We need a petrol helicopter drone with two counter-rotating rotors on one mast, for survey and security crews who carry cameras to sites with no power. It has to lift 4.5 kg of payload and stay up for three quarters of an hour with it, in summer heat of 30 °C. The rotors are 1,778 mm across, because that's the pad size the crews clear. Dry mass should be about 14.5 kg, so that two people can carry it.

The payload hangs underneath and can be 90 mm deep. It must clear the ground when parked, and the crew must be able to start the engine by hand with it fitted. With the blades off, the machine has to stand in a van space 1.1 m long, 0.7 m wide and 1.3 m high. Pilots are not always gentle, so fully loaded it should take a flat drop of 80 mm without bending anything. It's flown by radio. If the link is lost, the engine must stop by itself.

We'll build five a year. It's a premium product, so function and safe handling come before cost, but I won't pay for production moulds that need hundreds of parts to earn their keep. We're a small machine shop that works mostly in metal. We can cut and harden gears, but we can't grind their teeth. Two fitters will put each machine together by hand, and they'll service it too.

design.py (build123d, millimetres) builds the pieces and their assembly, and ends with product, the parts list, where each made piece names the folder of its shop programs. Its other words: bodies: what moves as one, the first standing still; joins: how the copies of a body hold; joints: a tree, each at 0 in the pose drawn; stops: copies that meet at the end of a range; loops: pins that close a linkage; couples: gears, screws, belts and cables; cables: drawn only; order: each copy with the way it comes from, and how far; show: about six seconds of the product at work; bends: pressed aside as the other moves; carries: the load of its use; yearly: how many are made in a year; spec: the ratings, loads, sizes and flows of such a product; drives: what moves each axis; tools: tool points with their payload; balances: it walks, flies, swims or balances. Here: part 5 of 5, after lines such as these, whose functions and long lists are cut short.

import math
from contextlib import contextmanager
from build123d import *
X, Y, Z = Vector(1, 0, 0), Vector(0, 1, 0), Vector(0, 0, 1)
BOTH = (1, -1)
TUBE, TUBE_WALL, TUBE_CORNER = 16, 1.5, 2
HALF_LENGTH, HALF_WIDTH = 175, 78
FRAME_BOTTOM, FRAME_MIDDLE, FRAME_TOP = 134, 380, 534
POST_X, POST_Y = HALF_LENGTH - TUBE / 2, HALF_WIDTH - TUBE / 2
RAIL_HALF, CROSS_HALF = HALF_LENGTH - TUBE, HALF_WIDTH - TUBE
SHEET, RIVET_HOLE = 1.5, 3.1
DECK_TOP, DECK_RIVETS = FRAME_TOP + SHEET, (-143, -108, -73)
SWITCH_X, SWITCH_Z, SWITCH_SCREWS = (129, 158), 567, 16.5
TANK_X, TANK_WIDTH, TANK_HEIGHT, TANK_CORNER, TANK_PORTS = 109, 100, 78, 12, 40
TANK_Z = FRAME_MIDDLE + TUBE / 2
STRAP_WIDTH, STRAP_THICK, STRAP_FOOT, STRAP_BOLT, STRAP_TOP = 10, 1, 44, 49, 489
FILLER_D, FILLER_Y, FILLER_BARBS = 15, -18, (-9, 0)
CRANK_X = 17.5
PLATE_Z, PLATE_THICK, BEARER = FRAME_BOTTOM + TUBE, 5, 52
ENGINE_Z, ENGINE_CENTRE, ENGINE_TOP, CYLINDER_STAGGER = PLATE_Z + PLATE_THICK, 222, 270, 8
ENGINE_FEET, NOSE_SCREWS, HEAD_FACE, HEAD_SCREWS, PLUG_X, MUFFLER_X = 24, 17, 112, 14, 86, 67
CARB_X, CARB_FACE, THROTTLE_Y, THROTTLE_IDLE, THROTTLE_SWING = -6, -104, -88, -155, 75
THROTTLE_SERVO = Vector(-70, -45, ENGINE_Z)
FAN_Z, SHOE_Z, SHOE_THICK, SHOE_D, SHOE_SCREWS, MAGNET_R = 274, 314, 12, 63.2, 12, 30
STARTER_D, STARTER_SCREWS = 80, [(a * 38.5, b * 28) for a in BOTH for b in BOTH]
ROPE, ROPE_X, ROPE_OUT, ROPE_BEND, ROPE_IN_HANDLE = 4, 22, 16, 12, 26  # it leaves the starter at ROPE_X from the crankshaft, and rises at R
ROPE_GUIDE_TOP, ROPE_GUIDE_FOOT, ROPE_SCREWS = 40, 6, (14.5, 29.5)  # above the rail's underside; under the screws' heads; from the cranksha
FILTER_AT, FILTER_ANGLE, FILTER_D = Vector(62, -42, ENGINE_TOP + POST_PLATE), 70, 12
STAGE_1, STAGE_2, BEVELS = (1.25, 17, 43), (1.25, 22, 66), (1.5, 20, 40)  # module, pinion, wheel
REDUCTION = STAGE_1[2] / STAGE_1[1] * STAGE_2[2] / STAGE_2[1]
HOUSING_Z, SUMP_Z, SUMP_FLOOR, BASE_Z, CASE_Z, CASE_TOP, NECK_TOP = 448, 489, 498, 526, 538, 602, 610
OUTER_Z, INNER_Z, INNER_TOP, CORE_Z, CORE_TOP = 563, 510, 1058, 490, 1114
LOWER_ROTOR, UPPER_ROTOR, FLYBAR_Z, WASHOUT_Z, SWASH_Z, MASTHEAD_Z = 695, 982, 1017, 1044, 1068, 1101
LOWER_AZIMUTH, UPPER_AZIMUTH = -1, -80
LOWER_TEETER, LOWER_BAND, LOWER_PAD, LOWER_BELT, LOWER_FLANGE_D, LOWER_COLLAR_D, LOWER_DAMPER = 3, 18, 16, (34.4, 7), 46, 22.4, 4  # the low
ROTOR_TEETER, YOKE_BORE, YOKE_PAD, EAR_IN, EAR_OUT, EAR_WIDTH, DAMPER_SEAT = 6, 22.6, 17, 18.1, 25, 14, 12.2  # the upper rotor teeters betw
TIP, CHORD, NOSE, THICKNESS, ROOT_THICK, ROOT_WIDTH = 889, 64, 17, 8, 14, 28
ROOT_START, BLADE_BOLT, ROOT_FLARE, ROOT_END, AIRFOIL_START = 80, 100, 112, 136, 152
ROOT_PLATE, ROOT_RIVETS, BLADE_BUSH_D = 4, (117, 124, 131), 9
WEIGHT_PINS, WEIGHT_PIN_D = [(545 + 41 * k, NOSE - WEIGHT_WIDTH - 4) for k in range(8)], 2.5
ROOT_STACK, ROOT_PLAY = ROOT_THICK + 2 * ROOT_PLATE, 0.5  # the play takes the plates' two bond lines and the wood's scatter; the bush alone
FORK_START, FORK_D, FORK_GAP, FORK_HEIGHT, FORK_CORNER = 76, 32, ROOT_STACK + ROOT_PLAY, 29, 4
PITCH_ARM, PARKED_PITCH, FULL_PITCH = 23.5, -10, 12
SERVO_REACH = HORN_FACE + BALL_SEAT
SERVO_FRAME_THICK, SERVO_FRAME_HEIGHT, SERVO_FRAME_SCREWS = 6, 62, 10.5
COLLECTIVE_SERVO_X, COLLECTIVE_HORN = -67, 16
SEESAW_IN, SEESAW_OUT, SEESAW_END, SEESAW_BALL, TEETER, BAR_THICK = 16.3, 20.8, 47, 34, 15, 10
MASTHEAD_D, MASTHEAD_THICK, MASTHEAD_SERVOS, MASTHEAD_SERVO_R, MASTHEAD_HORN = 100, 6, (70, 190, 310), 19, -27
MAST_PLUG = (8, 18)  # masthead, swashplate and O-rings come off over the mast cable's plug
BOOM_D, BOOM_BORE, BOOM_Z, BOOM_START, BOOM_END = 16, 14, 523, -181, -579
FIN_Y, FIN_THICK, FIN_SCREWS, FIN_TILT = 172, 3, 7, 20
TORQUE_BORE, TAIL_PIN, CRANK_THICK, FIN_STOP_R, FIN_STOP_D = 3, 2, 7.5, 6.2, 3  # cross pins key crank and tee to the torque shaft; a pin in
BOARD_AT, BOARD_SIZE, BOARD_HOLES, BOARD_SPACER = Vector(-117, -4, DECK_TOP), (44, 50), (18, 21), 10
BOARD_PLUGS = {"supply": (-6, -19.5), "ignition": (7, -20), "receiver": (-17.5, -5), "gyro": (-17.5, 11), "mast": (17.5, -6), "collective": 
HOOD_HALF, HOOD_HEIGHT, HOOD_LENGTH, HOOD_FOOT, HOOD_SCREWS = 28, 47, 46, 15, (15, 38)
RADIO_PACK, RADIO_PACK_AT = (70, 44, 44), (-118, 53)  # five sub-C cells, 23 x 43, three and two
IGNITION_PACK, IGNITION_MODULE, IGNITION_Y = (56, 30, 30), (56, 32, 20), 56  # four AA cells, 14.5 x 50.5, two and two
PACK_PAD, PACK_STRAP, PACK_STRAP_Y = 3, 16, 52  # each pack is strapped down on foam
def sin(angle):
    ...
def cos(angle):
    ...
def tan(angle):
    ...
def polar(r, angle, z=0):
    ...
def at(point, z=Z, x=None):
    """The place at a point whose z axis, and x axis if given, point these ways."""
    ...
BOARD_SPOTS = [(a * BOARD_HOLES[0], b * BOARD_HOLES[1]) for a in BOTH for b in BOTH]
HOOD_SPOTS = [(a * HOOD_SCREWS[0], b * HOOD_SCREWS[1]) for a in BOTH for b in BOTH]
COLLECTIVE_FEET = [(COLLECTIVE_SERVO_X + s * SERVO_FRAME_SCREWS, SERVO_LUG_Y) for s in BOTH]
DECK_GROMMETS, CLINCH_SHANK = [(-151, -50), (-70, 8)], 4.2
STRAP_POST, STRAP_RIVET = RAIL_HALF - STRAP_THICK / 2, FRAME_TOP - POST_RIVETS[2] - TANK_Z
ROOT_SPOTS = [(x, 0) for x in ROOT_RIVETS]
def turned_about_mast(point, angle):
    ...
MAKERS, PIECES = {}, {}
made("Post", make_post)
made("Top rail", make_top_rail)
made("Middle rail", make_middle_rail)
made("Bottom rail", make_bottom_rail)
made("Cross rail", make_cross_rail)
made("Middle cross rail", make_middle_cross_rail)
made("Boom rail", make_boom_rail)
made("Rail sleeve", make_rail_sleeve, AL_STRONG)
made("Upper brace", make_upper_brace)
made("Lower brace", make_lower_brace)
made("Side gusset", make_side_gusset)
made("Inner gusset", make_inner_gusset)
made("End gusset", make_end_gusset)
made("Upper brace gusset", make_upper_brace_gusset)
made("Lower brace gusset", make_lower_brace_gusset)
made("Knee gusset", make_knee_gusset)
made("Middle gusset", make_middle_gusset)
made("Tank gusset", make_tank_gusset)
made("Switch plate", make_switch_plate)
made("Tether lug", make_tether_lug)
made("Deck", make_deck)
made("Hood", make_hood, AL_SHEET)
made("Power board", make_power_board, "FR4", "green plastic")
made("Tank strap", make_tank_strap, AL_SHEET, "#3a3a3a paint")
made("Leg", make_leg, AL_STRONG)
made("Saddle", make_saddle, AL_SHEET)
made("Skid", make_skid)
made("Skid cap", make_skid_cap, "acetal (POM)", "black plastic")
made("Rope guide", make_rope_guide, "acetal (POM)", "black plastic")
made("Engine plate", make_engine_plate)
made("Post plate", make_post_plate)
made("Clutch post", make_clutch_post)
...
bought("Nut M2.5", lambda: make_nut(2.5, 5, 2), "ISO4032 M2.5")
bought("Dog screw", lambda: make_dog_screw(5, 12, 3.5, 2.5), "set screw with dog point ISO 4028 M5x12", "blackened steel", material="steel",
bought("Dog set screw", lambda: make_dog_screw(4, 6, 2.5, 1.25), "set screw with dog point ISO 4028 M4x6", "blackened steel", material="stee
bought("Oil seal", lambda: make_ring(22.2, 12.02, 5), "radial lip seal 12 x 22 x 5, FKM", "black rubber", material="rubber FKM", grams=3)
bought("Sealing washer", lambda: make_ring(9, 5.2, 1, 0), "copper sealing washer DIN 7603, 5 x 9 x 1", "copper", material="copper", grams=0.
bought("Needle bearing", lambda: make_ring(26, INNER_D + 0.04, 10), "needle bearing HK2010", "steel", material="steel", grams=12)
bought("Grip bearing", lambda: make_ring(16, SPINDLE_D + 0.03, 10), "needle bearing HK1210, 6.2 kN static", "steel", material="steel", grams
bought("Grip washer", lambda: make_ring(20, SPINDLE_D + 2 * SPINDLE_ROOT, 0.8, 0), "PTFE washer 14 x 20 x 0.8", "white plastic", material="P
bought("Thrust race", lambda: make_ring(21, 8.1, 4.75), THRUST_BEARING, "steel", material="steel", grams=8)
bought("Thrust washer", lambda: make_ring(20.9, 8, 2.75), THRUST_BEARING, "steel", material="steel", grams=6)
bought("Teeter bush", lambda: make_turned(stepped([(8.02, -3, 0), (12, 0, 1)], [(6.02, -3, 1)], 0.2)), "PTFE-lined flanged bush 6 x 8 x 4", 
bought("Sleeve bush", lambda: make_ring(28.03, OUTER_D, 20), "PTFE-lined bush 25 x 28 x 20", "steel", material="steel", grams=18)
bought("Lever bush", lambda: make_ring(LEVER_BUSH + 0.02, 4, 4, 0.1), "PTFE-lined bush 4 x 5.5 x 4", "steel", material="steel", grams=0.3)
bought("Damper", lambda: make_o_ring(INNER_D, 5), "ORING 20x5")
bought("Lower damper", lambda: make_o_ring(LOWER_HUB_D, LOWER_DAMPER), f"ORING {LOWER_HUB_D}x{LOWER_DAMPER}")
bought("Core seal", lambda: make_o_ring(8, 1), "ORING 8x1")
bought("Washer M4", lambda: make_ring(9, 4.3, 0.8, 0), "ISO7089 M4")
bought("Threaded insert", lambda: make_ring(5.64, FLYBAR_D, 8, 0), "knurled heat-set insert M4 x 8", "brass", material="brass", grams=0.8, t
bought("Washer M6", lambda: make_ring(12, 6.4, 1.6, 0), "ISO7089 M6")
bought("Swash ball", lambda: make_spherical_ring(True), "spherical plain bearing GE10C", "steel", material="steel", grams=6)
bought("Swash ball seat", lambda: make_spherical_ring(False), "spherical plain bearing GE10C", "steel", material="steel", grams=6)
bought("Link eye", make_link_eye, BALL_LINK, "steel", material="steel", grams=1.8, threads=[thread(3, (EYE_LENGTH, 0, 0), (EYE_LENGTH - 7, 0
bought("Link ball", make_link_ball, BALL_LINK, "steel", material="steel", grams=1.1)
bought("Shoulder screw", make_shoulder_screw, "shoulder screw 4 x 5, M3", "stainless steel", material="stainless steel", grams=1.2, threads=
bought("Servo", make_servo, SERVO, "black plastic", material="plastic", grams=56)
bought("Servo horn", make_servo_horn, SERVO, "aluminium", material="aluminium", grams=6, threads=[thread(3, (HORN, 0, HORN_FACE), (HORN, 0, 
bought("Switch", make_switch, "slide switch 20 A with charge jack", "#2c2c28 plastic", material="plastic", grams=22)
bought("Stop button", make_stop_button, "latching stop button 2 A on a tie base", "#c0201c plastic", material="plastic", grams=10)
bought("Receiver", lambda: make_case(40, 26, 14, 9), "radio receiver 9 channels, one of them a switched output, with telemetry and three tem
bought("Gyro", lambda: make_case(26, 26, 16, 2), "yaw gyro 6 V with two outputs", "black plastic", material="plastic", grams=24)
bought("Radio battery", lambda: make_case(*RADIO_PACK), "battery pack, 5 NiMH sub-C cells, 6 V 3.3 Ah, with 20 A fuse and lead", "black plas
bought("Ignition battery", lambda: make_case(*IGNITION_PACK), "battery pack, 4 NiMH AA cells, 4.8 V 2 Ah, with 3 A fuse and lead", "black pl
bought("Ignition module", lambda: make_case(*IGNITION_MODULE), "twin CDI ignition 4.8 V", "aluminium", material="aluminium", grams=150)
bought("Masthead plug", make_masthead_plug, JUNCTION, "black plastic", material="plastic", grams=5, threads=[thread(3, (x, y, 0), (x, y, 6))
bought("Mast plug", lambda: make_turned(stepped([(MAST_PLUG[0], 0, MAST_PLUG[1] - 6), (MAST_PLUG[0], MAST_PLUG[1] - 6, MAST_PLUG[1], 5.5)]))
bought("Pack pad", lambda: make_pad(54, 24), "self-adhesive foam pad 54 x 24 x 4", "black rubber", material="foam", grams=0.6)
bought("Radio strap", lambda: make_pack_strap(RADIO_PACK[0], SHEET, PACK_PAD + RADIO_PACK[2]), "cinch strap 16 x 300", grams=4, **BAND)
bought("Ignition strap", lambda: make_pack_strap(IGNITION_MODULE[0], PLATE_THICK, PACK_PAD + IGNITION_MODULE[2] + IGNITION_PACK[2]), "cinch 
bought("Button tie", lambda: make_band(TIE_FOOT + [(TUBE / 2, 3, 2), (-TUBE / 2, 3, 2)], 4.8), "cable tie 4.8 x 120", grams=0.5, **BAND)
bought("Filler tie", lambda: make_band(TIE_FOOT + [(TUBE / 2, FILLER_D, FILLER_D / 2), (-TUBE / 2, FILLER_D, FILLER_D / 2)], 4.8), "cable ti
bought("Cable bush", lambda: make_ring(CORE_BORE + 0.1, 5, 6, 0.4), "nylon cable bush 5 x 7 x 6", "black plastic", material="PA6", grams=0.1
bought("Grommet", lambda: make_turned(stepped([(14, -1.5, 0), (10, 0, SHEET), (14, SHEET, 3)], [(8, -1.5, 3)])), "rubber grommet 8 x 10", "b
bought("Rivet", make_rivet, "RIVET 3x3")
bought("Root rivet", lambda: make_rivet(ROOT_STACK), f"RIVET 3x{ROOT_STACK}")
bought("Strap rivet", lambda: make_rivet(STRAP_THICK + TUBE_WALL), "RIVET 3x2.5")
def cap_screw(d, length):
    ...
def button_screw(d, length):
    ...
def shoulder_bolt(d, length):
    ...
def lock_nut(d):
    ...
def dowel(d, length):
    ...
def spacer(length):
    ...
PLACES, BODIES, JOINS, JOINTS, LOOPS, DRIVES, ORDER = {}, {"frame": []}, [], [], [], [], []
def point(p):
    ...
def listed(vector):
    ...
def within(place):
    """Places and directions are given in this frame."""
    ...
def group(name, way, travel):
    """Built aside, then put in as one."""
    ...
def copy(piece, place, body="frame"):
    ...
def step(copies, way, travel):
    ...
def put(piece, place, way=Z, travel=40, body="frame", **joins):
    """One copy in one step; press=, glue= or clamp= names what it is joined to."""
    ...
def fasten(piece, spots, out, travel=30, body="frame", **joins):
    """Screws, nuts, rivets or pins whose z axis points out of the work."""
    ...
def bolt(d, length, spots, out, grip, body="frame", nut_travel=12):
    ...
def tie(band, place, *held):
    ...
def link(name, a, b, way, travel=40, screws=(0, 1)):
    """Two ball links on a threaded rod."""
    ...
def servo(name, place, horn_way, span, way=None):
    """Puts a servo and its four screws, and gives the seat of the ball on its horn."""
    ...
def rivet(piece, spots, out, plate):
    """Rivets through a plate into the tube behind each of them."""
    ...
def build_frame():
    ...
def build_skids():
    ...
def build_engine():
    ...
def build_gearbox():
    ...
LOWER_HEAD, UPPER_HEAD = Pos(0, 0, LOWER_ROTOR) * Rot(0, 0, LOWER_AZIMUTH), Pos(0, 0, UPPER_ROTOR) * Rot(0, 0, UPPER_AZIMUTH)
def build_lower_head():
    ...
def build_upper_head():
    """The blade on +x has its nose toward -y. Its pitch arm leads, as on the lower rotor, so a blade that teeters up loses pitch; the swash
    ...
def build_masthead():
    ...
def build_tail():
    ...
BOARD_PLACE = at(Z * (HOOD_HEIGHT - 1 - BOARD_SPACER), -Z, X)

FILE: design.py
def build_electrics(plate, tail):
    with group("deck", Z, 15):
        deck = put("Deck", Z * FRAME_TOP)
        fasten("Grommet", [(x, y, FRAME_TOP) for x, y in DECK_GROMMETS], Z, snap=deck)
        fasten("Clinch nut", [BOARD_AT + (x, y, -SHEET) for x, y in HOOD_SPOTS], -Z, press=deck)
        put("Gyro", (-66, 36, DECK_TOP), glue=deck)
    rivet("Rivet", [Vector(x, s * POST_Y, DECK_TOP) for x in DECK_RIVETS for s in BOTH], Z, deck)
    with group("collective servo", Z, 15):
        place = at((COLLECTIVE_SERVO_X, -SERVO_REACH, DECK_TOP + SERVO_FRAME_HEIGHT / 2 + 10), Y, Z)
        put("Servo frame", place)
        horn = servo("collective servo", place, Vector(-cos(COLLECTIVE_HORN), 0, sin(COLLECTIVE_HORN)), [-2 * COLLECTIVE_HORN, 0])
    fasten(cap_screw(3, 16), [(x, y, BASE_Z) for x, y in COLLECTIVE_FEET], -Z, 45)
    link("collective link", horn, tail, -X, 110)
    with within(Pos(BOARD_AT)):
        with group("hood", Z, 60):
            hood = put("Hood", Location())
            fasten(spacer(BOARD_SPACER), [(x, y, HOOD_HEIGHT - 1) for x, y in BOARD_SPOTS], -Z, 50)
            fasten(button_screw(3, 5), [(x, y, HOOD_HEIGHT) for x, y in BOARD_SPOTS], Z)
            put("Power board", BOARD_PLACE, -Z, 50)
            fasten(button_screw(3, 6), [(x, y, HOOD_HEIGHT - 2.6 - BOARD_SPACER) for x, y in BOARD_SPOTS], -Z, 50)
            put("Receiver", (0, 0, HOOD_HEIGHT), glue=hood)
        fasten(button_screw(3, 4), [(x, y, 1) for x, y in HOOD_SPOTS], Z, 60)
    put("Pack pad", (*RADIO_PACK_AT, DECK_TOP), glue=deck)
    pack = put("Radio battery", (*RADIO_PACK_AT, DECK_TOP + PACK_PAD))
    tie("Radio strap", (RADIO_PACK_AT[0], PACK_STRAP_Y, DECK_TOP), pack, deck)
    for x in SWITCH_X:
        face = Vector(x, -HALF_WIDTH - SHEET, SWITCH_Z)
        put("Switch", at(face, -Y, X), -Y)
        fasten(button_screw(2.5, 6), [face + Vector(0, -2.5, s * SWITCH_SCREWS) for s in BOTH], -Y)
        fasten("Nut M2.5", [face + Vector(0, SHEET, s * SWITCH_SCREWS) for s in BOTH], Y, 10)
    with within(Pos(CRANK_X, 0, ENGINE_Z)):
        put("Pack pad", Y * IGNITION_Y, Y, glue=plate)
        module = put("Ignition module", (0, IGNITION_Y, PACK_PAD), [Z, Y * 40])
        pack = put("Ignition battery", (0, IGNITION_Y, PACK_PAD + IGNITION_MODULE[2]), Y)
        tie("Ignition strap", Y * PACK_STRAP_Y, pack, module, plate)
    with within(at((-RAIL_HALF, POST_Y, 270), X, Z)):
        button = put("Stop button", Location())
        for s in BOTH:
            tie("Button tie", Pos(s * 13.5, 0, 0) * Rot(0, 0, 90), button, "Post-2")


def build_starter():
    """After the ignition's packs, which go in where its rope and handle then stand."""
    with within(Pos(CRANK_X, 0, 0)):
        put("Rope guide", (ROPE_X, HALF_WIDTH, FRAME_BOTTOM), Y)
        bolt(3, 30, [(x, HALF_WIDTH + ROPE_GUIDE_FOOT, FRAME_BOTTOM + TUBE / 2) for x in ROPE_SCREWS], Y, TUBE + ROPE_GUIDE_FOOT)
        starter = put("Starter", Z * PLATE_Z, -Z)
        fasten(cap_screw(4, 8), [(x, y, PLATE_Z - 3) for x, y in STARTER_SCREWS], -Z)
        put("Starter handle", (ROPE_X, HALF_WIDTH + ROPE_OUT, FRAME_BOTTOM + ROPE_GUIDE_TOP), Z, glue=starter)


def build_tanks():
    for s in BOTH:
        step([copy("Tank", (s * TANK_X, 0, TANK_Z)), *[copy("Tank fitting", (s * TANK_X, t * TANK_PORTS, TANK_Z + TANK_HEIGHT + 1.2)) for t in BOTH]], -Y, 200)
        with within(Rot(0, 0, 90 - 90 * s)):
            for t in BOTH:
                strap = put("Tank strap", (0, t * POST_Y, TANK_Z), [-X * 20, Y * t * 50])
                bolt(3, 25, [(STRAP_BOLT, t * POST_Y, TANK_Z + STRAP_THICK)], Z, TUBE + STRAP_THICK)
                rivet("Strap rivet", [Vector(RAIL_HALF - STRAP_THICK, t * POST_Y, TANK_Z + STRAP_RIVET)], -X, strap)
    valve = put("Filler valve", (POST_X, FILLER_Y, FRAME_TOP))
    tie("Filler tie", (POST_X, FILLER_Y + 9.5, FRAME_TOP), valve, "Cross rail-2")


def build_blades():
    for rotor, head, roll, over in (("lower", LOWER_HEAD, PARKED_PITCH, 0), ("upper", UPPER_HEAD, -PARKED_PITCH, 180)):
        for n, angle in enumerate((0, 180), 1):
            body = f"{rotor} blade {n}"
            with within(head * Rot(0, 0, angle) * Rot(roll, 0, 0)):
                with group("blade", X, 60):
                    blade = put("Blade", Rot(over, 0, 0), body=body)
                    with within(Rot(over, 0, 0)):
                        weight = put("Nose weight", Location(), Y, 20, body, glue=blade)
                        pins = fasten(dowel(WEIGHT_PIN_D, 6), [(x, y, -3) for x, y in WEIGHT_PINS], Z, 10, body, glue=blade)
                        JOINS.extend([pin, weight, "glue"] for pin in pins)
                    plates = [put("Root plate", Z * (s * (ROOT_THICK + ROOT_PLATE) - ROOT_PLATE) / 2, Z * s, body=body, glue=blade) for s in BOTH]
                    put("Blade bush", (BLADE_BOLT, 0, -FORK_GAP / 2), body=body, glue=blade)
                    rivets = fasten("Root rivet", [(x, y, ROOT_STACK / 2) for x, y in ROOT_SPOTS], Z, body=body, stake=plates[0])
                    JOINS.extend([name, plates[1], "stake"] for name in rivets)
                top = Vector(BLADE_BOLT, 0, FORK_HEIGHT / 2)
                fasten("Washer M6", [top], Z, body=body)
                fasten(shoulder_bolt(6, 30), [top + Z * (1.6 - 30)], Z, 45, body)
                fasten(lock_nut(5), [top - Z * FORK_HEIGHT], -Z, 12, body)


build_frame()
build_skids()
engine_plate = build_engine()
build_gearbox()
build_tail()
lever_tail = build_lower_head()
build_electrics(engine_plate, lever_tail)
build_starter()
build_tanks()
build_upper_head()
build_masthead()
build_blades()


def copies(piece):
    shape = MAKERS[piece]()
    return [place * shape for place in PLACES[piece]]


# ---------------------------------------------------------------- cables and hoses


def cable(d, finish, *corners):
    """A lead on the frame, through corners that are rounded as widely as the straights between them allow, up to a radius of nine times its diameter."""
    spots = [point(corner) for corner in corners]
    runs = [b - a for a, b in zip(spots, spots[1:])]
    halves = [tan(come.get_angle(go) / 2) for come, go in zip(runs, runs[1:])]
    rooms = [run.length * 0.97 / max(a + b, 0.01) for run, a, b in zip(runs, [0] + halves, halves + [0])]
    through = [(spots[0], runs[0])]
    for spot, come, go, half, *room in zip(spots[1:], runs, runs[1:], halves, rooms, rooms[1:]):
        back = half * min(*room, 9 * d)
        through += [(spot - come.normalized() * back, come), (spot + go.normalized() * back, go)][: 2 if back > 0.01 else 1]
    return {"d": d, "finish": finish, "through": [["frame", listed(spot), listed(way.normalized())] for spot, way in through + [(spots[-1], runs[-1])]]}


def from_board(plug, down_to):
    """A plug on the power board, and the corner under it."""
    spot = BOARD_AT + (BOARD_PLACE * Pos(*BOARD_PLUGS[plug], 1.6)).position
    return spot, Vector(spot.X, spot.Y, down_to)


RED, PINK, WHITE, BLACK, HOSE = "#b8322a plastic", "#d9b0a4 plastic", "#ded8c8 plastic", "black rubber", "#e2ddd0 plastic"
SWITCH_BACK, TANK_BARB = -HALF_WIDTH - SHEET + 17, TANK_Z + TANK_HEIGHT + 15.2
FILTER_WAY, FILTER_MIDDLE = polar(1, FILTER_ANGLE), FILTER_AT + (CRANK_X, 0, FILTER_D / 2 + 1)
PACK_TOP, GYRO_TOP, FILLER_BARB = DECK_TOP + PACK_PAD + RADIO_PACK[2], DECK_TOP + 16, [Vector(POST_X - FILLER_D, FILLER_Y + y, FRAME_TOP + FILLER_D / 2) for y in FILLER_BARBS]
MASTHEAD_PLUG = MASTHEAD_Z + MASTHEAD_THICK + SERVO_FRAME_HEIGHT - 8
MASTHEAD_LEAD = [(-3, 4.5, MASTHEAD_PLUG), (-3, 4.5, MASTHEAD_PLUG - 32), (-3, 16, MASTHEAD_PLUG - 32), (-3, 16, MASTHEAD_PLUG - 12), (MASTHEAD_SERVO_R - 10, 16, MASTHEAD_PLUG - 12)]

CABLES = [
    cable(3, PINK, (-92, 38, PACK_TOP), (-92, 38, 602), (-91, -48, 602), (-91, -84, 545), (-91, -84, 509), (-70, -57, 509), (SWITCH_X[0], -51, 509), (SWITCH_X[0], -51, 560), (SWITCH_X[0], SWITCH_BACK, 560)),
    cable(3, PINK, (SWITCH_X[0], SWITCH_BACK, 574), (SWITCH_X[0], -46, 574), (SWITCH_X[0], -46, 504), (60, -57, 504), (-112, -57, 504), (-112, -84, 504), (-112, -84, 545), (-104, -46, 592), (-150, -30, 592), (-150, 15, 550), *from_board("supply", 550)[::-1]),
    cable(3, BLACK, (-148, 38, PACK_TOP), (-148, 38, 598), (-160, 20, 598), (-160, 20, 545), *from_board("supply", 545)[::-1]),
    cable(4, WHITE, *from_board("receiver", 555), (-164, 1, 555), (-164, 2, 614), (-122, 2, 614), (-122, 2, DECK_TOP + HOOD_HEIGHT + 14)),
    cable(2.2, RED, (-64, 42, GYRO_TOP), (-64, 42, 572), (-78, 28, 610), (-108, 2, 610), (-108, 2, DECK_TOP + HOOD_HEIGHT + 14)),
    cable(2, WHITE, (-70, 42, GYRO_TOP), (-70, 42, 567), (-87, 24, 567), (-89, 20, 540), (-92, -15, 540), *from_board("gyro", 540)[::-1]),
    cable(2.4, RED, *from_board("collective", 556), (-86, -14.5, 556), (-86, -42, 556), (COLLECTIVE_SERVO_X - 10, -42, 556)),
    cable(2.4, WHITE, *from_board("fins", 546), (-149.3, -24, 546), (-149.3, -50, 546), (-149.3, -50, BOOM_Z), (-106, -50, BOOM_Z), (-106, -10, BOOM_Z)),
    cable(2.4, WHITE, *from_board("throttle", 554), (-152.7, -24, 554), (-152.7, -50, 554), (-152.7, -50, 490), (-152.7, -40, 476), (-181, -40, 476), (-181, -42, 320), (-146, -45, 300), (-146, -45, 141), (THROTTLE_SERVO.X - 30, -45, 141)),
    cable(4, BLACK, *from_board("mast", 553), (-70, 6.2, 553), (-70, 6.2, 478), (-40, 0, 478), (0, 0, 478), (0, 0, CORE_Z), (0, 0, MASTHEAD_PLUG - MAST_PLUG[1])),
    *[cable(2.2, RED, *[turned_about_mast(corner, angle) for corner in MASTHEAD_LEAD]) for angle in MASTHEAD_SERVOS],
    cable(2, RED, (CRANK_X + 28, 66, 186), (55, 66, 186), (55, 80, 186), (55, 80, 320), (54, 58, 350), (54, 58, 505), (152, 44, 505), (152, -48, 505), (154, -48, 560), (154, SWITCH_BACK, 560)),
    cable(2, RED, (154, SWITCH_BACK, 574), (154, -42, 574), (146, -42, 510), (146, 40, 510), (90, 57, 510), (-48, 57, 510), (-48, 57, 322), (-153, 46, 312), (-153, 46, 270), (-153, POST_Y - 7.5, 270)),
    cable(2, RED, (-153, POST_Y, 277.5), (-153, POST_Y, 330), (-53, 52, 350), (-53, 52, 505), (-71.2, 9.8, 505), (-71.2, 9.8, 550), *from_board("ignition", 550)[::-1]),
    cable(2, BLACK, *from_board("ignition", 559), (-68.4, 9.8, 559), (-68.4, 9.8, 499), (-43, 59, 499), (-43, 59, 345), (-43, 80, 315), (-43, 80, 163), (-22, 68, 163), (CRANK_X - 28, 68, 163)),
    cable(2, BLACK, (CRANK_X - 28, 68, 190), (CRANK_X - 40, 68, 190), (CRANK_X - 40, 68, 174), (CRANK_X - 28, 68, 174)),
    cable(1.5, BLACK, (CRANK_X + 3, MAGNET_R, 277), (38, 26, 277), (66, 16, 277), (122, 30, 262), (122, 66, 250), (122, 66, 174), (CRANK_X + 28, 66, 174)),
    cable(4, BLACK, (CRANK_X + 28, 64, 166), (CRANK_X + PLUG_X, 64, 166), (CRANK_X + PLUG_X, 6.5, 166)),
    cable(4, BLACK, (CRANK_X - 28, 63.5, 168.5), (-87, 63.5, 168.5), (-87, 52, 276), (CRANK_X - PLUG_X, 26, 276), (CRANK_X - PLUG_X, 6.5, 276)),
    cable(4.5, HOSE, (-TANK_X, -TANK_PORTS, TANK_BARB), (-TANK_X, -TANK_PORTS, 503), (-126, -10, 503), (-126, 106, 495), (-124, 106, 380), (-122, 85, 350), (-122, 85, 105)),
    cable(4.5, HOSE, (-TANK_X, TANK_PORTS, TANK_BARB), (-TANK_X, TANK_PORTS, 496), (-64, 44, 482), (64, 44, 482), (TANK_X, TANK_PORTS, 496), (TANK_X, TANK_PORTS, TANK_BARB)),
    cable(4.5, HOSE, (TANK_X, -TANK_PORTS, TANK_BARB), (TANK_X, -TANK_PORTS, 500), FILLER_BARB[0] - X * 26, FILLER_BARB[0]),
    cable(4.5, HOSE, FILLER_BARB[1], FILLER_BARB[1] - X * 26, (TANK_X + 3, 12, 484), (51, 30, 473), (51, 30, 362), (128, 34, 326), FILTER_MIDDLE + FILTER_WAY * 72, FILTER_MIDDLE + FILTER_WAY * 38),
    cable(4, "clear", FILTER_MIDDLE - FILTER_WAY * 38, FILTER_MIDDLE - FILTER_WAY * 54, (CRANK_X + CARB_X + 8, -72, 278), (CRANK_X + CARB_X + 8, -72, ENGINE_CENTRE + 25)),
]

if __name__ == "__main__":
    assembly = Compound(
        children=[
            *copies("Bottom rail"),  # Bottom rail
            *copies("Rail sleeve"),  # Rail sleeve
            *copies("Leg"),  # Leg
            *copies("Screw M4x30"),  # Screw M4x30
            *copies("Lock nut M4"),  # Lock nut M4
            *copies("Post"),  # Post
            *copies("Middle rail"),  # Middle rail
            *copies("Top rail"),  # Top rail
            *copies("Cross rail"),  # Cross rail
            *copies("Middle cross rail"),  # Middle cross rail
            *copies("Boom rail"),  # Boom rail
            *copies("Upper brace"),  # Upper brace
            *copies("Lower brace"),  # Lower brace
            *copies("Upper brace gusset"),  # Upper brace gusset
            *copies("Rivet"),  # Rivet
            *copies("End gusset"),  # End gusset
            *copies("Middle gusset"),  # Middle gusset
            *copies("Knee gusset"),  # Knee gusset
            *copies("Lower brace gusset"),  # Lower brace gusset
            *copies("Switch plate"),  # Switch plate
            *copies("Tank gusset"),  # Tank gusset
            *copies("Side gusset"),  # Side gusset
            *copies("Inner gusset"),  # Inner gusset
            *copies("Tether lug"),  # Tether lug
            *copies("Saddle"),  # Saddle
            *copies("Skid"),  # Skid
            *copies("Screw M4x16"),  # Screw M4x16
            *copies("Skid cap"),  # Skid cap
            *copies("Button screw M3x10"),  # Button screw M3x10
            *copies("Engine plate"),  # Engine plate
            *copies("Screw M5x35"),  # Screw M5x35
            *copies("Lock nut M5"),  # Lock nut M5
            *copies("Dowel 3x20"),  # Dowel 3x20
            *copies("Servo"),  # Servo
            *copies("Servo horn"),  # Servo horn
            *copies("Button screw M3x8"),  # Button screw M3x8
            *copies("Crankcase"),  # Crankcase
            *copies("Crankshaft"),  # Crankshaft
            *copies("Reed block"),  # Reed block
            *copies("Carburettor"),  # Carburettor
            *copies("Throttle"),  # Throttle
            *copies("Cylinder"),  # Cylinder
            *copies("Muffler"),  # Muffler
            *copies("Exhaust stub"),  # Exhaust stub
            *copies("Exhaust elbow"),  # Exhaust elbow
            *copies("Funnel"),  # Funnel
            *copies("Shroud"),  # Shroud
            *copies("Screw M4x12"),  # Screw M4x12
            *copies("Spark plug"),  # Spark plug
            *copies("Post plate"),  # Post plate
            *copies("Screw M5x12"),  # Screw M5x12
            *copies("Speed pickup"),  # Speed pickup
            *copies("Filter clip"),  # Filter clip
            *copies("Screw M3x6"),  # Screw M3x6
            *copies("Fuel filter"),  # Fuel filter
            *copies("Fan"),  # Fan
            *copies("Magnet"),  # Magnet
            *copies("Fan duct"),  # Fan duct
            *copies("Screw M3x12"),  # Screw M3x12
            *copies("Clutch shoes"),  # Clutch shoes
            *copies("Screw M6x12"),  # Screw M6x12
            *copies("Clutch post"),  # Clutch post
            *copies("Clutch housing"),  # Clutch housing
            *copies("Bearing 6805 inner ring"),  # Bearing 6805 inner ring
            *copies("Bearing 6805 outer ring"),  # Bearing 6805 outer ring
            *copies("Clutch bell"),  # Clutch bell
            *copies("Clutch liner"),  # Clutch liner
            *copies("Bearing 6701 inner ring"),  # Bearing 6701 inner ring
            *copies("Bearing 6701 outer ring"),  # Bearing 6701 outer ring
            *copies("Freewheel"),  # Freewheel
            *copies("Bearing 6801 inner ring"),  # Bearing 6801 inner ring
            *copies("Bearing 6801 outer ring"),  # Bearing 6801 outer ring
            *copies("Circlip 25"),  # Circlip 25
            *copies("Screw M4x45"),  # Screw M4x45
            *copies("Dowel 3x10"),  # Dowel 3x10
            *copies("Screw M5x16"),  # Screw M5x16
            *copies("Rope guide"),  # Rope guide
            *copies("Starter"),  # Starter
            *copies("Starter handle"),  # Starter handle
            *copies("Temperature sensor"),  # Temperature sensor
            *copies("Screw M4x8"),  # Screw M4x8
            *copies("Drive shaft"),  # Drive shaft
            *copies("Key 4x10"),  # Key 4x10
            *copies("Coupling"),  # Coupling
            *copies("Rod M3x78"),  # Rod M3x78
            *copies("Link eye"),  # Link eye
            *copies("Link ball"),  # Link ball
            *copies("Gearbox base"),  # Gearbox base
            *copies("Bearing 6804 inner ring"),  # Bearing 6804 inner ring
            *copies("Bearing 6804 outer ring"),  # Bearing 6804 outer ring
            *copies("Bearing spacer"),  # Bearing spacer
            *copies("Bearing 608 inner ring"),  # Bearing 608 inner ring
            *copies("Bearing 608 outer ring"),  # Bearing 608 outer ring
            *copies("Inner shaft"),  # Inner shaft
            *copies("Bearing 6700 inner ring"),  # Bearing 6700 inner ring
            *copies("Bearing 6700 outer ring"),  # Bearing 6700 outer ring
            *copies("Circlip 20"),  # Circlip 20
            *copies("Lower bevel wheel"),  # Lower bevel wheel
            *copies("Shim 20"),  # Shim 20
            *copies("Bull gear"),  # Bull gear
            *copies("Shaft nut"),  # Shaft nut
            *copies("Layshaft"),  # Layshaft
            *copies("Key 4x8"),  # Key 4x8
            *copies("Lay gear"),  # Lay gear
            *copies("Idler block"),  # Idler block
            *copies("Bearing 6000 inner ring"),  # Bearing 6000 inner ring
            *copies("Bearing 6000 outer ring"),  # Bearing 6000 outer ring
            *copies("Idler shaft"),  # Idler shaft
            *copies("Shim 10"),  # Shim 10
            *copies("Bevel pinion"),  # Bevel pinion
            *copies("Dowel 3x16"),  # Dowel 3x16
            *copies("Dowel 4x12"),  # Dowel 4x12
            *copies("Sump"),  # Sump
            *copies("Bearing 688 inner ring"),  # Bearing 688 inner ring
            *copies("Bearing 688 outer ring"),  # Bearing 688 outer ring
            *copies("Sealing washer"),  # Sealing washer
            *copies("Screw M5x8"),  # Screw M5x8
            *copies("Core"),  # Core
            *copies("Core seal"),  # Core seal
            *copies("Cable bush"),  # Cable bush
            *copies("Dog set screw"),  # Dog set screw
            *copies("Input housing"),  # Input housing
            *copies("Oil seal"),  # Oil seal
            *copies("Bearing 6901 inner ring"),  # Bearing 6901 inner ring
            *copies("Bearing 6901 outer ring"),  # Bearing 6901 outer ring
            *copies("Screw M4x50"),  # Screw M4x50
            *copies("Input shaft"),  # Input shaft
            *copies("Input collar"),  # Input collar
            *copies("Set screw M4x10"),  # Set screw M4x10
            *copies("Breather"),  # Breather
            *copies("Gearbox case"),  # Gearbox case
            *copies("Outer shaft"),  # Outer shaft
            *copies("Needle bearing"),  # Needle bearing
            *copies("Upper bevel wheel"),  # Upper bevel wheel
            *copies("Screw M3x10"),  # Screw M3x10
            *copies("Shim 25"),  # Shim 25
            *copies("Mast collar"),  # Mast collar
            *copies("Set screw M3x4"),  # Set screw M3x4
            *copies("Cover gasket"),  # Cover gasket
            *copies("Gearbox cover"),  # Gearbox cover
            *copies("Button screw M2.5x6"),  # Button screw M2.5x6
            *copies("Washer M4"),  # Washer M4
            *copies("Fin servo bracket"),  # Fin servo bracket
            *copies("Boom socket"),  # Boom socket
            *copies("Boom"),  # Boom
            *copies("Boom collar"),  # Boom collar
            *copies("Set screw M4x5"),  # Set screw M4x5
            *copies("Boom bush"),  # Boom bush
            *copies("Screw M3x30"),  # Screw M3x30
            *copies("Stay"),  # Stay
            *copies("Rod M3x13"),  # Rod M3x13
            *copies("Lock nut M3"),  # Lock nut M3
            *copies("Fin crank"),  # Fin crank
            *copies("Torque shaft"),  # Torque shaft
            *copies("Dowel 2x12"),  # Dowel 2x12
            *copies("Tee"),  # Tee
            *copies("Dowel 2x20"),  # Dowel 2x20
            *copies("Crossbar"),  # Crossbar
            *copies("Fin flange"),  # Fin flange
            *copies("Fin"),  # Fin
            *copies("Lever stand"),  # Lever stand
            *copies("Pitch ring"),  # Pitch ring
            *copies("Bearing 6706 inner ring"),  # Bearing 6706 inner ring
            *copies("Bearing 6706 outer ring"),  # Bearing 6706 outer ring
            *copies("Pitch sleeve"),  # Pitch sleeve
            *copies("Sleeve bush"),  # Sleeve bush
            *copies("Dowel 3x18"),  # Dowel 3x18
            *copies("Lower guide"),  # Lower guide
            *copies("Collective lever"),  # Collective lever
            *copies("Lever bush"),  # Lever bush
            *copies("Shoulder screw"),  # Shoulder screw
            *copies("Driver"),  # Driver
            *copies("Dowel 3x32"),  # Dowel 3x32
            *copies("Set screw M4x6"),  # Set screw M4x6
            *copies("Lower hub"),  # Lower hub
            *copies("Lower damper"),  # Lower damper
            *copies("Teeter bush"),  # Teeter bush

            *copies("Dog screw"),  # Dog screw
            *copies("Lower yoke"),  # Lower yoke
            *copies("Teeter pin"),  # Teeter pin
            *copies("Grip washer"),  # Grip washer
            *copies("Grip"),  # Grip
            *copies("Grip bearing"),  # Grip bearing
            *copies("Pitch arm"),  # Pitch arm
            *copies("Screw M3x8"),  # Screw M3x8
            *copies("Rod M3x33"),  # Rod M3x33
            *copies("Thrust race"),  # Thrust race
            *copies("Thrust washer"),  # Thrust washer
            *copies("Shoulder bolt 8x8"),  # Shoulder bolt 8x8
            *copies("Deck"),  # Deck
            *copies("Grommet"),  # Grommet
            *copies("Servo frame"),  # Servo frame
            *copies("Screw M3x16"),  # Screw M3x16
            *copies("Clinch nut"),  # Clinch nut
            *copies("Gyro"),  # Gyro
            *copies("Rod M3x34"),  # Rod M3x34
            *copies("Hood"),  # Hood
            *copies("Spacer M3x10"),  # Spacer M3x10
            *copies("Button screw M3x5"),  # Button screw M3x5
            *copies("Power board"),  # Power board
            *copies("Button screw M3x6"),  # Button screw M3x6
            *copies("Receiver"),  # Receiver
            *copies("Button screw M3x4"),  # Button screw M3x4
            *copies("Pack pad"),  # Pack pad
            *copies("Radio battery"),  # Radio battery
            *copies("Radio strap"),  # Radio strap
            *copies("Switch"),  # Switch
            *copies("Nut M2.5"),  # Nut M2.5
            *copies("Ignition module"),  # Ignition module
            *copies("Ignition battery"),  # Ignition battery
            *copies("Ignition strap"),  # Ignition strap
            *copies("Stop button"),  # Stop button
            *copies("Button tie"),  # Button tie
            *copies("Tank"),  # Tank
            *copies("Tank fitting"),  # Tank fitting
            *copies("Tank strap"),  # Tank strap
            *copies("Screw M3x25"),  # Screw M3x25
            *copies("Strap rivet"),  # Strap rivet
            *copies("Filler valve"),  # Filler valve
            *copies("Filler tie"),  # Filler tie
            *copies("Upper hub"),  # Upper hub
            *copies("Button screw M4x8"),  # Button screw M4x8
            *copies("Damper"),  # Damper
            *copies("Yoke"),  # Yoke
            *copies("Shim 3"),  # Shim 3
            *copies("Mixer"),  # Mixer
            *copies("Bearing F683 inner ring"),  # Bearing F683 inner ring
            *copies("Bearing F683 outer ring"),  # Bearing F683 outer ring
            *copies("Rod M3x81"),  # Rod M3x81
            *copies("Flybar hub"),  # Flybar hub
            *copies("Dowel 2x40"),  # Dowel 2x40
            *copies("Seesaw"),  # Seesaw
            *copies("Rod M3x22"),  # Rod M3x22
            *copies("Cage"),  # Cage
            *copies("Dowel 3x14"),  # Dowel 3x14
            *copies("Flybar"),  # Flybar
            *copies("Paddle"),  # Paddle
            *copies("Threaded insert"),  # Threaded insert
            *copies("Washout base"),  # Washout base
            *copies("Washout arm"),  # Washout arm
            *copies("Washout link"),  # Washout link
            *copies("Rod M3x21"),  # Rod M3x21
            *copies("Rod M3x18"),  # Rod M3x18
            *copies("Swash ring"),  # Swash ring
            *copies("Swashplate"),  # Swashplate
            *copies("Swash ball"),  # Swash ball
            *copies("Swash ball seat"),  # Swash ball seat
            *copies("Masthead plate"),  # Masthead plate
            *copies("Rod M3x28"),  # Rod M3x28
            *copies("Swash arm"),  # Swash arm
            *copies("Rod M3x25"),  # Rod M3x25
            *copies("Spacer M3x62"),  # Spacer M3x62
            *copies("Button screw M3x12"),  # Button screw M3x12
            *copies("Masthead cap"),  # Masthead cap
            *copies("Masthead plug"),  # Masthead plug
            *copies("Mast plug"),  # Mast plug
            *copies("Blade"),  # Blade
            *copies("Nose weight"),  # Nose weight
            *copies("Dowel 2.5x6"),  # Dowel 2.5x6
            *copies("Root plate"),  # Root plate
            *copies("Blade bush"),  # Blade bush
            *copies("Root rivet"),  # Root rivet
            *copies("Washer M6"),  # Washer M6
            *copies("Shoulder bolt 6x30"),  # Shoulder bolt 6x30
        ]
    )

ENGINE_WATTS, ENGINE_RPM, GEAR_EFFICIENCY = 5600, 11000, 0.94
ROTOR_RPM = round(ENGINE_RPM / REDUCTION)
ROTOR_TORQUE = round(GEAR_EFFICIENCY * ENGINE_WATTS / (ROTOR_RPM * math.pi / 30))  # both rotors together
PAYLOAD, BLADE_PULL = 4.5, 4300  # kg; N at full speed
PAYLOAD_AT = listed(point((CRANK_X, 0, ENGINE_Z - 35)))  # the load hangs below the starter, on the free ends of the engine plate's four M5 bolts, 104 x 140
STOPS = [
    ("flybar teeter", TEETER, ["Seesaw-1", "Flybar hub-1"]),
    ("rotor teeter", ROTOR_TEETER, ["Yoke-1", "Upper hub-1"]),
    ("lower teeter", LOWER_TEETER, ["Lower yoke-1", "Lower hub-1"]),
    ("fin tilt", FIN_TILT, [f"Dowel {FIN_STOP_D}x16-3", "Boom bush-1"]),
]


def flying(turns, throttle, collective, swash, fins=0):
    servos = {"throttle servo": throttle, "collective servo": -collective, "fin tilt": fins, "flybar teeter": 0, "rotor teeter": 0, "lower teeter": 0}
    return {"upper rotor": 360 * turns, **servos, **{f"swash servo {n}": angle for n, angle in enumerate(swash, 1)}}


product = {
    "name": "Petrol coaxial helicopter UAV, 1778 mm rotors",
    "yearly": 5,
    "balances": True,
    "pieces": PIECES,
    "bodies": BODIES,
    # Glue is epoxy in blades, tail and the starter's handle, above which the rope is knotted, and retaining compound of medium strength, which a puller parts cold, on bearing rings and lower hub; receiver, gyro and the packs' pads sit on double-sided foam tape
    # Every screw, rod and stud in a metal thread, and each plain nut, is set with thread locker. M3 bolts across a tube are only snugged, to 0.4 N m.
    # The sump takes 55 ml of oil through its breather's hole: the first stage dips in it, and the layshaft pumps it to the second. The slower bevel gears run in semi-fluid grease.
    #   Anaerobic sealant closes the flat joints and through threads.
    "joins": JOINS,
    "joints": JOINTS,
    "loops": LOOPS,
    "stops": [{"joint": name, "at": s * end, "between": pair} for name, end, pair in STOPS for s in BOTH],
    "bends": [[f"Damper-{n}", "Yoke-1"] for n in (1, 2)] + [["Lower damper-1", "Lower yoke-1"]],
    "couples": [
        {"follows": "layshaft", "drive": "upper rotor", "ratio": -STAGE_2[2] / STAGE_2[1], "between": ["Layshaft-1", "Bull gear-1"]},
        {"follows": "input", "drive": "layshaft", "ratio": -STAGE_1[2] / STAGE_1[1], "between": ["Input shaft-1", "Lay gear-1"]},
        {"follows": "crank", "drive": "input", "ratio": 1, "between": ["Clutch shoes-1", "Clutch liner-1"], "friction": True},
        {"follows": "idler 1", "drive": "upper rotor", "ratio": -BEVELS[2] / BEVELS[1], "between": ["Bevel pinion-1", "Lower bevel wheel-1"]},
        {"follows": "idler 2", "drive": "upper rotor", "ratio": -BEVELS[2] / BEVELS[1], "between": ["Bevel pinion-2", "Lower bevel wheel-1"]},
        {"follows": "lower rotor", "drive": "idler 1", "ratio": -BEVELS[1] / BEVELS[2], "between": ["Upper bevel wheel-1", "Bevel pinion-1"]},
    ],
    "drives": [{"joint": "upper rotor", "by": ["Crankcase-1", "Crankshaft-1"], "rated": ROTOR_TORQUE, "peak": round(1.1 * ROTOR_TORQUE), "speed": 6 * ROTOR_RPM}, *DRIVES],
    "tools": [{"on": "Engine plate-1", "at": PAYLOAD_AT, "payload_kg": PAYLOAD}],
    "carries": [{"on": ["Engine plate-1"], "newtons": round(9.81 * PAYLOAD)}],
    # Radio rail: NiMH pack, 6 V, fused at 20 A -> rear switch, 20 A -> power board, where each branch has a fuse of its own. From the board's plugs, 2.2 A each at stall: the collective, throttle
    #   and fin servos, each on its own lead; the three swashplate servos on one five-core cable up the core, with a 10 A plug; and the receiver, which feeds the yaw gyro.
    # The mast cable is PTFE-insulated, with 0.5 mm2 for plus and minus and 0.34 mm2 for each pulse, behind its 10 A fuse.
    # The transmitter's swashplate mix is turned 35 degrees, for the upper rotor's pitch-flap coupling.
    # Pulses: receiver -> board -> swashplate and throttle servos; rudder and collective: receiver -> gyro -> board -> fin servo and lower collective servo, whose torque turns the aircraft.
    # Ignition rail: NiMH pack, 4.8 V, 0.6 A -> front switch -> stop button -> the board's relay, which the receiver's switched output holds closed -> ignition module -> both spark plugs.
    #   The speed pickup times the module. The stop button, the switch or a lost radio link stops the engine, and with it the rotors.
    # Each pack's minus returns on a black lead of its own. The leads of servos and pickup have three cores: plus, minus and signal; the gyro's have four in and two out.
    # Petrol: rear tank -> front tank -> filler valve -> filter -> the carburettor's pump. A nozzle in the valve shuts off the filter and fills both tanks;
    #   the rear tank's vent hose crosses to the far side and ends below the frame, away from the exhausts.
    # Hoses are wired onto their barbs and leads are tied to the frame; wires, ties and the temperature sensors' thin leads to the receiver are left out
    "cables": CABLES,
    "order": ORDER,
    "show": [
        {"move": flying(0.25, 30, 0, (0, 0, 0)), "seconds": 1},
        {"move": flying(0.75, 70, 30, (46, 46, 46)), "seconds": 1.3, "steady": True},
        {"move": flying(1.25, 60, 24, (42, 28, 28), FIN_TILT), "seconds": 1.2, "steady": True},
        {"move": flying(1.75, 60, 24, (28, 40, 28), -FIN_TILT), "seconds": 1.3, "steady": True},
        {"move": flying(2, 0, 0, (0, 0, 0)), "seconds": 1.2},
    ],
    "spec": {
        "grams": 14500,
        "size": [2 * TIP, None, None],
        "volts": 6,
        "hot": {f"{piece}-{n + 1}": heat for piece, heat in ENGINE_HEAT.items() for n in range(len(PLACES[piece]))},
        "loads": [{"on": "Blade bush-1", "newtons": BLADE_PULL, "way": listed(polar(1, LOWER_AZIMUTH))}],
    },
}
